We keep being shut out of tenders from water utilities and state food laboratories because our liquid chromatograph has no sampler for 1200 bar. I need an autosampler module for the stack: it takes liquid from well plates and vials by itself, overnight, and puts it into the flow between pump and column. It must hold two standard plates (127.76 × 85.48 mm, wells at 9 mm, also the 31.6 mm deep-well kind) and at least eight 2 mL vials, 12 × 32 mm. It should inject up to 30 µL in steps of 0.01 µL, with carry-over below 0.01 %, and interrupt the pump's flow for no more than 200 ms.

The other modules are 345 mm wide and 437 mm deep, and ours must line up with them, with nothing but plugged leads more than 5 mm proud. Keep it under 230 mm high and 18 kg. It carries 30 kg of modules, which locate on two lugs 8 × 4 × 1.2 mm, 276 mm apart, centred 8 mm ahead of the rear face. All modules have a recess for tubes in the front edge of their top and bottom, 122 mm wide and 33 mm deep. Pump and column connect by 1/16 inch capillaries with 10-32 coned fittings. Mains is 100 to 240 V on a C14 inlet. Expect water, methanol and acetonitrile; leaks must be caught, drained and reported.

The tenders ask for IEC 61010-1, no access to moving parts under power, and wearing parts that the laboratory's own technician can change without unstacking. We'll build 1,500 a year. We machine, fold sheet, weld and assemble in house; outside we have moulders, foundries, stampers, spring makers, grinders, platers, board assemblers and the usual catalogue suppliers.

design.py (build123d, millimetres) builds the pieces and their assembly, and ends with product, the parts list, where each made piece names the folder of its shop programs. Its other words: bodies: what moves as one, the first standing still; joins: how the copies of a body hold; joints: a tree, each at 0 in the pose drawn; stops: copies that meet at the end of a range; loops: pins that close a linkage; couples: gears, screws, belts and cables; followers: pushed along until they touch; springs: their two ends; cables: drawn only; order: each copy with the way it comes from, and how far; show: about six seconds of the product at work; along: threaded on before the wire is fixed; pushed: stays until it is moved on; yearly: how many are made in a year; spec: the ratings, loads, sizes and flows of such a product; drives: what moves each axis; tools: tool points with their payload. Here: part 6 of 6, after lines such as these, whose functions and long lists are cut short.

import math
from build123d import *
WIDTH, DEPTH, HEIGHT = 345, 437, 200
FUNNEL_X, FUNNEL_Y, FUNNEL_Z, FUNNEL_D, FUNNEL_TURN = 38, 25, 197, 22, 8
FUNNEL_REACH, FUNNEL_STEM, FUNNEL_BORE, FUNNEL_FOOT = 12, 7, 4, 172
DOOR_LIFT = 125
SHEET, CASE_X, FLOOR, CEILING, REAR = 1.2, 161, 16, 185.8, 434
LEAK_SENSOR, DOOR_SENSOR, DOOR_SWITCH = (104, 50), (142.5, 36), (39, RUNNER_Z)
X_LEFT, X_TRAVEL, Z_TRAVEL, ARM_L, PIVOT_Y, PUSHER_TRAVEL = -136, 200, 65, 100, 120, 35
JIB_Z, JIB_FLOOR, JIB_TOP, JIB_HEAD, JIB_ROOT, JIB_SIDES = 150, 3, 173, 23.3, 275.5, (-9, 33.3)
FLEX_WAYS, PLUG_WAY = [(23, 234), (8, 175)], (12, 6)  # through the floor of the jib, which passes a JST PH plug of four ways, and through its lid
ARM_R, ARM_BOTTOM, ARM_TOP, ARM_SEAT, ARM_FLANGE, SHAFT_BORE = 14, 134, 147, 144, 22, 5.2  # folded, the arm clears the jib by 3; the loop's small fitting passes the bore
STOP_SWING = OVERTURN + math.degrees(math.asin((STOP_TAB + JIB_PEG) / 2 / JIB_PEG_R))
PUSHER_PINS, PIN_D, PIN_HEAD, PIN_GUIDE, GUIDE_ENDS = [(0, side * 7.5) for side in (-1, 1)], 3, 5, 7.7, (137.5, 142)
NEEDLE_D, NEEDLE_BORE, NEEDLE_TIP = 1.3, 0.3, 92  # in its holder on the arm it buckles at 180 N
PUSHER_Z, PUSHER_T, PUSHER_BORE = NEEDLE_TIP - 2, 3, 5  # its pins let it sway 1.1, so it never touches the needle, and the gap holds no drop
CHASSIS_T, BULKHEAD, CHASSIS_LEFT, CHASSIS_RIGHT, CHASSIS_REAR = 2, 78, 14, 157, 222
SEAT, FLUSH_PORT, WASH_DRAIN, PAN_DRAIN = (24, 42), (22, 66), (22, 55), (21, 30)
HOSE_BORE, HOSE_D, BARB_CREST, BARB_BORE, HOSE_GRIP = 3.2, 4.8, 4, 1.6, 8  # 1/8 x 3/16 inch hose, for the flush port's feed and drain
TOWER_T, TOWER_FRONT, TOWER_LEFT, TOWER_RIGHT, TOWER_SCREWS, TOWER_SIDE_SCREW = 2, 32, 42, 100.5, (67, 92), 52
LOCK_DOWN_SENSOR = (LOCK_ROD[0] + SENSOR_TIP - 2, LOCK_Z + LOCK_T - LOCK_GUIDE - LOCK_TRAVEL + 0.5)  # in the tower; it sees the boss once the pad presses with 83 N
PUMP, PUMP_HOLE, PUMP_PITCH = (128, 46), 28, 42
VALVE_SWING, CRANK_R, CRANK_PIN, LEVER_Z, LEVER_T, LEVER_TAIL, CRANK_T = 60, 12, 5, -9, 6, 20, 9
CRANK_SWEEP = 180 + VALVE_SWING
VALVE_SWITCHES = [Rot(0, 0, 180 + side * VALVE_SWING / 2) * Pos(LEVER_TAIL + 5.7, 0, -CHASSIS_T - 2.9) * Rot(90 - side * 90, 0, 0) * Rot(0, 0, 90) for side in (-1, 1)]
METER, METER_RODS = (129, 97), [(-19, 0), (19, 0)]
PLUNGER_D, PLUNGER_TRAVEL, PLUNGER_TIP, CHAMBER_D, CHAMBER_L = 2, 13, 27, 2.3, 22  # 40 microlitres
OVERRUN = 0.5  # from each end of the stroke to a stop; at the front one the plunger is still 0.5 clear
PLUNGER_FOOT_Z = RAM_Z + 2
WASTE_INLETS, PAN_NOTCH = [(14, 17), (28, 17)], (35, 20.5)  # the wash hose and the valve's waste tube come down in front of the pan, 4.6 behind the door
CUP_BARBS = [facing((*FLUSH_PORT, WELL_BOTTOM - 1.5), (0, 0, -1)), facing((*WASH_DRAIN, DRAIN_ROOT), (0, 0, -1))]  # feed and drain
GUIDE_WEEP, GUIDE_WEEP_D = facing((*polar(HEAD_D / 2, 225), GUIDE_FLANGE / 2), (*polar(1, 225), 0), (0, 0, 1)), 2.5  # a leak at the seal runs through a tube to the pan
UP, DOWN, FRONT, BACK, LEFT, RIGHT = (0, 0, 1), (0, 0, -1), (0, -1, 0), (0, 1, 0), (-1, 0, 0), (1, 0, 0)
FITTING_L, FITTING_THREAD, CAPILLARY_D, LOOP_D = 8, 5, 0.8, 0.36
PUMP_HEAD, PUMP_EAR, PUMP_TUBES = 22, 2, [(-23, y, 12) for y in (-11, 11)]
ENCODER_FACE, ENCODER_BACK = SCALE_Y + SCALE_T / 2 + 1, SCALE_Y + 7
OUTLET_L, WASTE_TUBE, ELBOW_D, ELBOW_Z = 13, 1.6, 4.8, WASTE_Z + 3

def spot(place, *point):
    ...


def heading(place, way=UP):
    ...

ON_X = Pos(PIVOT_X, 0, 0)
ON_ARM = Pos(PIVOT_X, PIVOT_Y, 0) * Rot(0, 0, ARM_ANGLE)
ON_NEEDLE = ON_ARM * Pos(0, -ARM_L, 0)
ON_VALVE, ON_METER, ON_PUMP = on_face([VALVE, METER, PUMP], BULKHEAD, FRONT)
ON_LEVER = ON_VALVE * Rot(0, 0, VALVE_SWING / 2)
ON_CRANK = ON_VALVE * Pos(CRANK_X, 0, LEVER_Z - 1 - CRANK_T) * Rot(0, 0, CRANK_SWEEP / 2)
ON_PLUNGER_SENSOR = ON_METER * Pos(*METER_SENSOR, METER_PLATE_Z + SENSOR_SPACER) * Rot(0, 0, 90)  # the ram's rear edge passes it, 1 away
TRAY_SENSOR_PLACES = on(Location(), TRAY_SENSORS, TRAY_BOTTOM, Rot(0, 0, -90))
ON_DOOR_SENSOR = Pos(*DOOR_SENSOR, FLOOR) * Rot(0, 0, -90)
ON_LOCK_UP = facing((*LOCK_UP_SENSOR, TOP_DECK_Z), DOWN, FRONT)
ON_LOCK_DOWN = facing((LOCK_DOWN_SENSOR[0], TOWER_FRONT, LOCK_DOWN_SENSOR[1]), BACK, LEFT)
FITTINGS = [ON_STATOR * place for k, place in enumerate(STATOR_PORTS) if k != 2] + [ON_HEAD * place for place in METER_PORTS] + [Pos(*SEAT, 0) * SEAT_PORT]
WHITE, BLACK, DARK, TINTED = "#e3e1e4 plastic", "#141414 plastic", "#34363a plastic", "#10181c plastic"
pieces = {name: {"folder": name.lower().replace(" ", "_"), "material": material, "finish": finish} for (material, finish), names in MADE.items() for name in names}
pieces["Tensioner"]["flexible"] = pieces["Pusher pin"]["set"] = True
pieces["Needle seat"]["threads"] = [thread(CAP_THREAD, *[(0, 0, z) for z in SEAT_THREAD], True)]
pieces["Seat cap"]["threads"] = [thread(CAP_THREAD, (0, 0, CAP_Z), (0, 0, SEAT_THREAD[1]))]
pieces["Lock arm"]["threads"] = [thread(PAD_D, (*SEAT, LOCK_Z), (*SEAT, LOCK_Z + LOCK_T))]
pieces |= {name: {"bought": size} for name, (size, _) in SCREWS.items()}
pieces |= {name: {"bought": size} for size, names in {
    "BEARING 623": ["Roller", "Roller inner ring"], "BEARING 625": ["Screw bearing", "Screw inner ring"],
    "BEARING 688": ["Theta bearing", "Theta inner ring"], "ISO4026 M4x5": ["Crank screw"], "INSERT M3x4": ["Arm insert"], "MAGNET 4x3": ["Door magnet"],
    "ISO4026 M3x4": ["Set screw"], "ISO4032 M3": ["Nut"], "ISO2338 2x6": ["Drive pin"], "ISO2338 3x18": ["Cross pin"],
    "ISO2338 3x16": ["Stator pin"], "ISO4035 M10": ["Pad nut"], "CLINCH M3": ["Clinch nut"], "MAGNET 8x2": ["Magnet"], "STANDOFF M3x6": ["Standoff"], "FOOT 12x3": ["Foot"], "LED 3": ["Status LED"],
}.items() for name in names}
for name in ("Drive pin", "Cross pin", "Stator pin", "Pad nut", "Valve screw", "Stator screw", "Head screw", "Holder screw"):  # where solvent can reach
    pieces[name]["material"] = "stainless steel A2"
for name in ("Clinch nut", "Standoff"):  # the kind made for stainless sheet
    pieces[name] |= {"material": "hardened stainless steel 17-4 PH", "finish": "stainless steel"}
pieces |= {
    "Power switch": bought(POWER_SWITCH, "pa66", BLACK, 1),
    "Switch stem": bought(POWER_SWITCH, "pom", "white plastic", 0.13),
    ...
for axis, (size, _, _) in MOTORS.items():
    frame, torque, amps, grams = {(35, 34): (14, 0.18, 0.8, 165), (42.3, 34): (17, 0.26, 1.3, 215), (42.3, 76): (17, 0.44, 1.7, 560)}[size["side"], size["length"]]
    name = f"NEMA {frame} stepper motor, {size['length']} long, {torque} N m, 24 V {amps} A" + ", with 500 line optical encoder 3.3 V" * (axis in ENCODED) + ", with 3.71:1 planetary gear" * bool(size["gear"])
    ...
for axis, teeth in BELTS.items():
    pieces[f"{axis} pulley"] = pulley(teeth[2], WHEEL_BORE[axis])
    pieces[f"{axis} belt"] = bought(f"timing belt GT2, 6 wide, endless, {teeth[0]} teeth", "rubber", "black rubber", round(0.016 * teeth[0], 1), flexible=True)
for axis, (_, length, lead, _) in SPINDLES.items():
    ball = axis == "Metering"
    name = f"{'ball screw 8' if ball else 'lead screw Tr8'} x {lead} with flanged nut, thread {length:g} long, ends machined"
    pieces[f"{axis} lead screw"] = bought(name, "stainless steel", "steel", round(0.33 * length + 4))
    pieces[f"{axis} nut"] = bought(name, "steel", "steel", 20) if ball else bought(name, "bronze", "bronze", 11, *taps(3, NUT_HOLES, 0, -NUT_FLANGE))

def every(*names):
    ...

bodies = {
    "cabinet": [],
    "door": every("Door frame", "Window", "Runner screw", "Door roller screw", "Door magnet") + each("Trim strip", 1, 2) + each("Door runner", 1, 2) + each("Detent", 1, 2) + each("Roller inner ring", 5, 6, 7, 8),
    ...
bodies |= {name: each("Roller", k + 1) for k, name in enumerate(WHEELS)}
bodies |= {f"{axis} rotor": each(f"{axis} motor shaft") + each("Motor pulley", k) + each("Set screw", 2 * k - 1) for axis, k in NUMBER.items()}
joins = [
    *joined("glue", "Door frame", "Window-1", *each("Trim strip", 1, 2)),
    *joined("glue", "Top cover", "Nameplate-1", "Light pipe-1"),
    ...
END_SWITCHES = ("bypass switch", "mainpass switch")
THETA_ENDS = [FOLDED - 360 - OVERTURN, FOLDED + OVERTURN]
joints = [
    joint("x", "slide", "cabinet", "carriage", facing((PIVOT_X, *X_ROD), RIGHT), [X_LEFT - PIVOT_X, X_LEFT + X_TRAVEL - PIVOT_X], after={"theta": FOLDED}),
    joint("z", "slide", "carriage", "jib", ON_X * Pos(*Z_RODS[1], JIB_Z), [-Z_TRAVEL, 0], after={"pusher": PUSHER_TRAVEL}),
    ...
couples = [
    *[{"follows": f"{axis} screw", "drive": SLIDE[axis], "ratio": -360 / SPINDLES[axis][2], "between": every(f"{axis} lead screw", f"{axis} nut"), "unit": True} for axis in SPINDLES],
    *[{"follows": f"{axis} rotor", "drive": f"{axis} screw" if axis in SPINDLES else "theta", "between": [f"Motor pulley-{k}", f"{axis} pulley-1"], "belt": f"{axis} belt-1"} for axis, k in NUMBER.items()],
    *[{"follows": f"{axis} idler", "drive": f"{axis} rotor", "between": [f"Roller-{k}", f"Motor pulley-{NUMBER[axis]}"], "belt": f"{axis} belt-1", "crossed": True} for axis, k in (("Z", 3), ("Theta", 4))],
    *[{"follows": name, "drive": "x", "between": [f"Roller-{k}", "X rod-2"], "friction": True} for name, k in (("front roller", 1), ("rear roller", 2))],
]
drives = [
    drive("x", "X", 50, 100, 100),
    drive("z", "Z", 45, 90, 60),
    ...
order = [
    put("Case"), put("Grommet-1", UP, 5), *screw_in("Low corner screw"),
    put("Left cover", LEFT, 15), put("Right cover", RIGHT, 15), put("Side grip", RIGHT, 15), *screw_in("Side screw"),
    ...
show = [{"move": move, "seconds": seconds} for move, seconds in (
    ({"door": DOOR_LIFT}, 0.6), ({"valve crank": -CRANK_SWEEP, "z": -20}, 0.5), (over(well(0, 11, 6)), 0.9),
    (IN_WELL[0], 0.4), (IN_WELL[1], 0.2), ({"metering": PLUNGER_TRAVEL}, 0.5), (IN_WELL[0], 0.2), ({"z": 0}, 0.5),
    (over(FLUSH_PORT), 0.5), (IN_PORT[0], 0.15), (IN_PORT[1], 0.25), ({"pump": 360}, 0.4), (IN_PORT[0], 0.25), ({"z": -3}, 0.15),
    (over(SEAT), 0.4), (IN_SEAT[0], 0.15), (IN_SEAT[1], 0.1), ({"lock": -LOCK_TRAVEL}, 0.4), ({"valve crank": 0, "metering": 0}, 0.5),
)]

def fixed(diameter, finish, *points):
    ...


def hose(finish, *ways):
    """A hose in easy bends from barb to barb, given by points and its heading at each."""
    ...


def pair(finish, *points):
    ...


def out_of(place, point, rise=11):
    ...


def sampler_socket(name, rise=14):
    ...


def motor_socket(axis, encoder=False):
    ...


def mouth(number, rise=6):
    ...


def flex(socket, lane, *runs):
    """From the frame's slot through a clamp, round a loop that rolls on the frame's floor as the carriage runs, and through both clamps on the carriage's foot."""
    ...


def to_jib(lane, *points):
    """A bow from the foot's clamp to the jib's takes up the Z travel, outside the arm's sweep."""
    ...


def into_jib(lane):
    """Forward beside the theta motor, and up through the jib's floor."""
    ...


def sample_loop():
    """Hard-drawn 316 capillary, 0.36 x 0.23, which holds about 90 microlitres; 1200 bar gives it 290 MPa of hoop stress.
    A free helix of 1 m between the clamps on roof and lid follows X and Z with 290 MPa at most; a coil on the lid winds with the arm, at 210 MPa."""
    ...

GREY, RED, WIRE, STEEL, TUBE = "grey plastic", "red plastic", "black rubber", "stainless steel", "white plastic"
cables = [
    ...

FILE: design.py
    flex("input 4", 3, *to_jib(3, *into_jib(5), *[spot(ON_X, *point) for point in ((*FLEX_WAYS[1], JIB_Z + 4.5), (*FLEX_WAYS[1], 177), (2, 144, 177), (-0.9, 134, 183), (-0.9, PIVOT_Y, 183), (-0.9, PIVOT_Y, 150))]),
         ("arm", spot(ON_ARM, -0.9, 0, ARM_BOTTOM + 2), spot(ON_NEEDLE, 0, 45, ARM_BOTTOM + 3), spot(ON_NEEDLE, 0, ENCODER_BACK, ARM_BOTTOM + 3))),
    *pair(RED, *sampler_socket("motor 1"), (110, 194, 76), *motor_socket("Valve")),
    *pair(RED, *sampler_socket("motor 2"), (136, 186.5, 82), (140, 186.5, 100), (140, 186.5, 166), (METER[0], 176, 170), *motor_socket("Metering")),
    *pair(RED, *sampler_socket("motor 3"), (137, 206, 110), (139, 204, 170), (146, 130, 170), (146, 72, 140), *motor_socket("Lock")),
    *pair(RED, *sampler_socket("output", 19), (PUMP[0], 192, PUMP[1]), spot(ON_PUMP, 0, 0, -40)),
    *pair(GREY, *sampler_socket("input 1", 12), (137, 197, 100), (127, 190, 64), (METER[0], 142.5, 64), spot(ON_PLUNGER_SENSOR, -3.5, 0, 2.5)),

    *[lead for k, place in enumerate(VALVE_SWITCHES) for lead in pair(GREY, *sampler_socket("input 2", 12 + 2 * k), (137, 210 + 3 * k, 116), (134, 210 + 3 * k, 80), (120, 198 + 3 * k, 24), (30 - 3 * k, 198 + 3 * k, 24), (28 - 3 * k, 116, 26), spot(ON_VALVE * place, 0, -13, 0), spot(ON_VALVE * place, 0, -5, 0))],
    *pair(GREY, *sampler_socket("input 3", 12), (143, 187, 126), (143, 187, 26), (153.5, 140, 22), (153.5, 76, 20), (DOOR_SENSOR[0], 56, 19), spot(ON_DOOR_SENSOR, -3.5, 0, 2.5)),
    *[lead for k, place in enumerate(TRAY_SENSOR_PLACES) for lead in pair(GREY, *sampler_socket(f"input {k + 4}", 18 + 2 * k), (130, 234, 24), (20, 237 + 2 * k, 21), (place.position.X, 237 + 2 * k, 21), spot(place, -3.5, 0, 2.5))],
    *pair(GREY, *sampler_socket("input 6", 11), (141, 226, 173), (148, 130, 173), (148, 74, 154), (96, 76, 154), spot(ON_LOCK_UP, -12, 0, 4), spot(ON_LOCK_UP, -3.5, 0, 2.5)),
    *pair(GREY, *sampler_socket("input 6", 13), (139, 226, 176), (146, 130, 176), (146, 70, 150), (95, 70, 150), (95, 66, 112), (95, TOWER_FRONT + 2.5, LOCK_DOWN_SENSOR[1]), spot(ON_LOCK_DOWN, -3.5, 0, 2.5)),
    sample_loop(),
    fixed(CAPILLARY_D, STEEL, *mouth(7, 5), (120, 36, 68), (96, 16, 62), (50, 14, 60), *mouth(2)[::-1]),
    fixed(CAPILLARY_D, STEEL, *mouth(8, 8), (36, 24, 36), (44, 15, 31), (66, 13, 26), *mouth(4)[::-1]),
    fixed(WASTE_TUBE, BLACK, *mouth(3, 5), (48, 16, 25), (*WASTE_INLETS[1], 27), (*WASTE_INLETS[1], ELBOW_Z + HOSE_GRIP)),
    hose(TUBE, (spot(ON_PUMP, *PUMP_TUBES[0]), LEFT), ((74, FLUSH_PORT[1], FLOOR + 4.5), LEFT), ((37, FLUSH_PORT[1], FLOOR + 4.5), LEFT), (spot(CUP_BARBS[0], 0, 0, HOSE_GRIP), UP)),
    hose(BLACK, (spot(CUP_BARBS[1], 0, 0, HOSE_GRIP), DOWN), ((WASTE_INLETS[0][0], 36, 35), FRONT), ((*WASTE_INLETS[0], ELBOW_Z + HOSE_GRIP), DOWN)),
    fixed(GUIDE_WEEP_D, TUBE, *out_of(ON_METER * GUIDE_WEEP, (0, 0, 0), 8), (106, 73, 40), (101, 72, 26), (97, 57, 20)),
    fixed(8, TUBE, (FUNNEL_X, FUNNEL_Y, FUNNEL_FOOT), (FUNNEL_X, FUNNEL_Y - 1, 156), (36, 17, 134), (32, 17, 60), (*PAN_DRAIN, 40), (*PAN_DRAIN, 21)),
]

product = {
    "name": "Well-plate autosampler for a liquid chromatograph",
    "yearly": 1500,
    "pieces": pieces,
    "bodies": bodies,
    "joins": joins,
    "joints": joints,
    "stops": [
        {"joint": "door", "at": 0, "between": ["Door runner-2", "Base-1"]},
        {"joint": "door", "at": DOOR_LIFT, "between": ["Door runner-2", "Top plate-1"]},
        {"joint": "tray", "at": 0, "between": ["Tray-1", "Tray base-1"]},
        {"joint": "metering", "at": -OVERRUN, "between": ["Ram-1", "Front stop-1"]},
        {"joint": "metering", "at": PLUNGER_TRAVEL + OVERRUN, "between": ["Ram-1", "Ram stop-1"]},
        *[{"joint": "theta", "at": end, "between": ["Stop ring-1", "Arm-1"]} for end in THETA_ENDS],
        *[{"joint": "stop ring", "at": side * STOP_SWING, "between": ["Stop ring-1", "Arm-1"]} for side in (-1, 1)],
        {"joint": "pusher", "at": 0, "between": ["Pusher pin-1", "Needle carrier-1"]},
        {"joint": "pusher", "at": PUSHER_TRAVEL, "between": ["Pusher-1", "Needle carrier-1"]},
    ],
    "loops": [{"between": ["valve rotor", "crank"], "type": "slot", "at": spot(ON_CRANK, CRANK_R, 0, CRANK_T + 4), "axis": list(FRONT), "along": heading(ON_LEVER, RIGHT)}],
    "couples": couples,
    "followers": [{"joint": f"{side} detent", "between": [f"Detent ball-{k}", "Case-1"], "toward": 1} for side, k in (("left", 1), ("right", 2))]
    + [{"joint": "plunger", "between": ["Plunger-1", "Ram-1"], "toward": 1}, {"joint": "pad", "between": ["Pad ball-1", "Needle holder-1"], "toward": -1}]
    + [{"joint": "stop ring", "between": ["Stop ring-1", "Jib-1"], "pushed": True}]
    + [{"joint": name, "between": [f"Switch lever-{k + 1}", "Valve lever-1"], "toward": 1} for k, name in enumerate(END_SWITCHES)],
    "springs": [
        *[{"copy": f"Pusher spring-{k + 1}", "from": ["arm", spot(ON_NEEDLE, *pin, GUIDE_ENDS[0])], "to": ["pusher", spot(ON_NEEDLE, *pin, PUSHER_Z + PUSHER_T)]} for k, pin in enumerate(PUSHER_PINS)],
        {"copy": "Plunger spring-1", "from": ["cabinet", spot(ON_METER, 0, 0, -CHASSIS_T)], "to": ["plunger", spot(ON_METER, 0, 0, PLUNGER_FOOT_Z)]},
    ],
    "drives": drives,
    "tools": [{"on": "Needle-1", "at": spot(ON_NEEDLE, 0, 0, NEEDLE_TIP), "payload_kg": 0.02}],  # it carries only the loop, and lifts no vials
    "cables": cables,
    "order": order,
    "show": show,
    "spec": {
        "size": [WIDTH, 440, HEIGHT], "grams": 15500, "volts": 230, "watts": 150,
        "work": [{"drive": "valve crank", "by": "motor", "out": "valve", "travel": VALVE_SWING, "newtons": 2000, "rated": 700}],
        "loads": [
            *[{"in": copy, "bar": 1200} for copy in every("Stator head", "Metering head", "Needle seat", "Needle holder")],
            {"joint": "lock", "newtons": 95},  # between the lock arm and the seat
            {"joint": "metering", "newtons": 380},  # between the ram and the metering head
        ],
        "flows": [{"of": "water", "bar": 1200, "in": spot(FITTINGS[0], 0, 0, 4), "out": spot(FITTINGS[4], 0, 0, 4), "open": {"valve crank": -CRANK_SWEEP}, "shut": {"valve crank": 0}, "bore": 0.2}],  # the bypass
    },
}
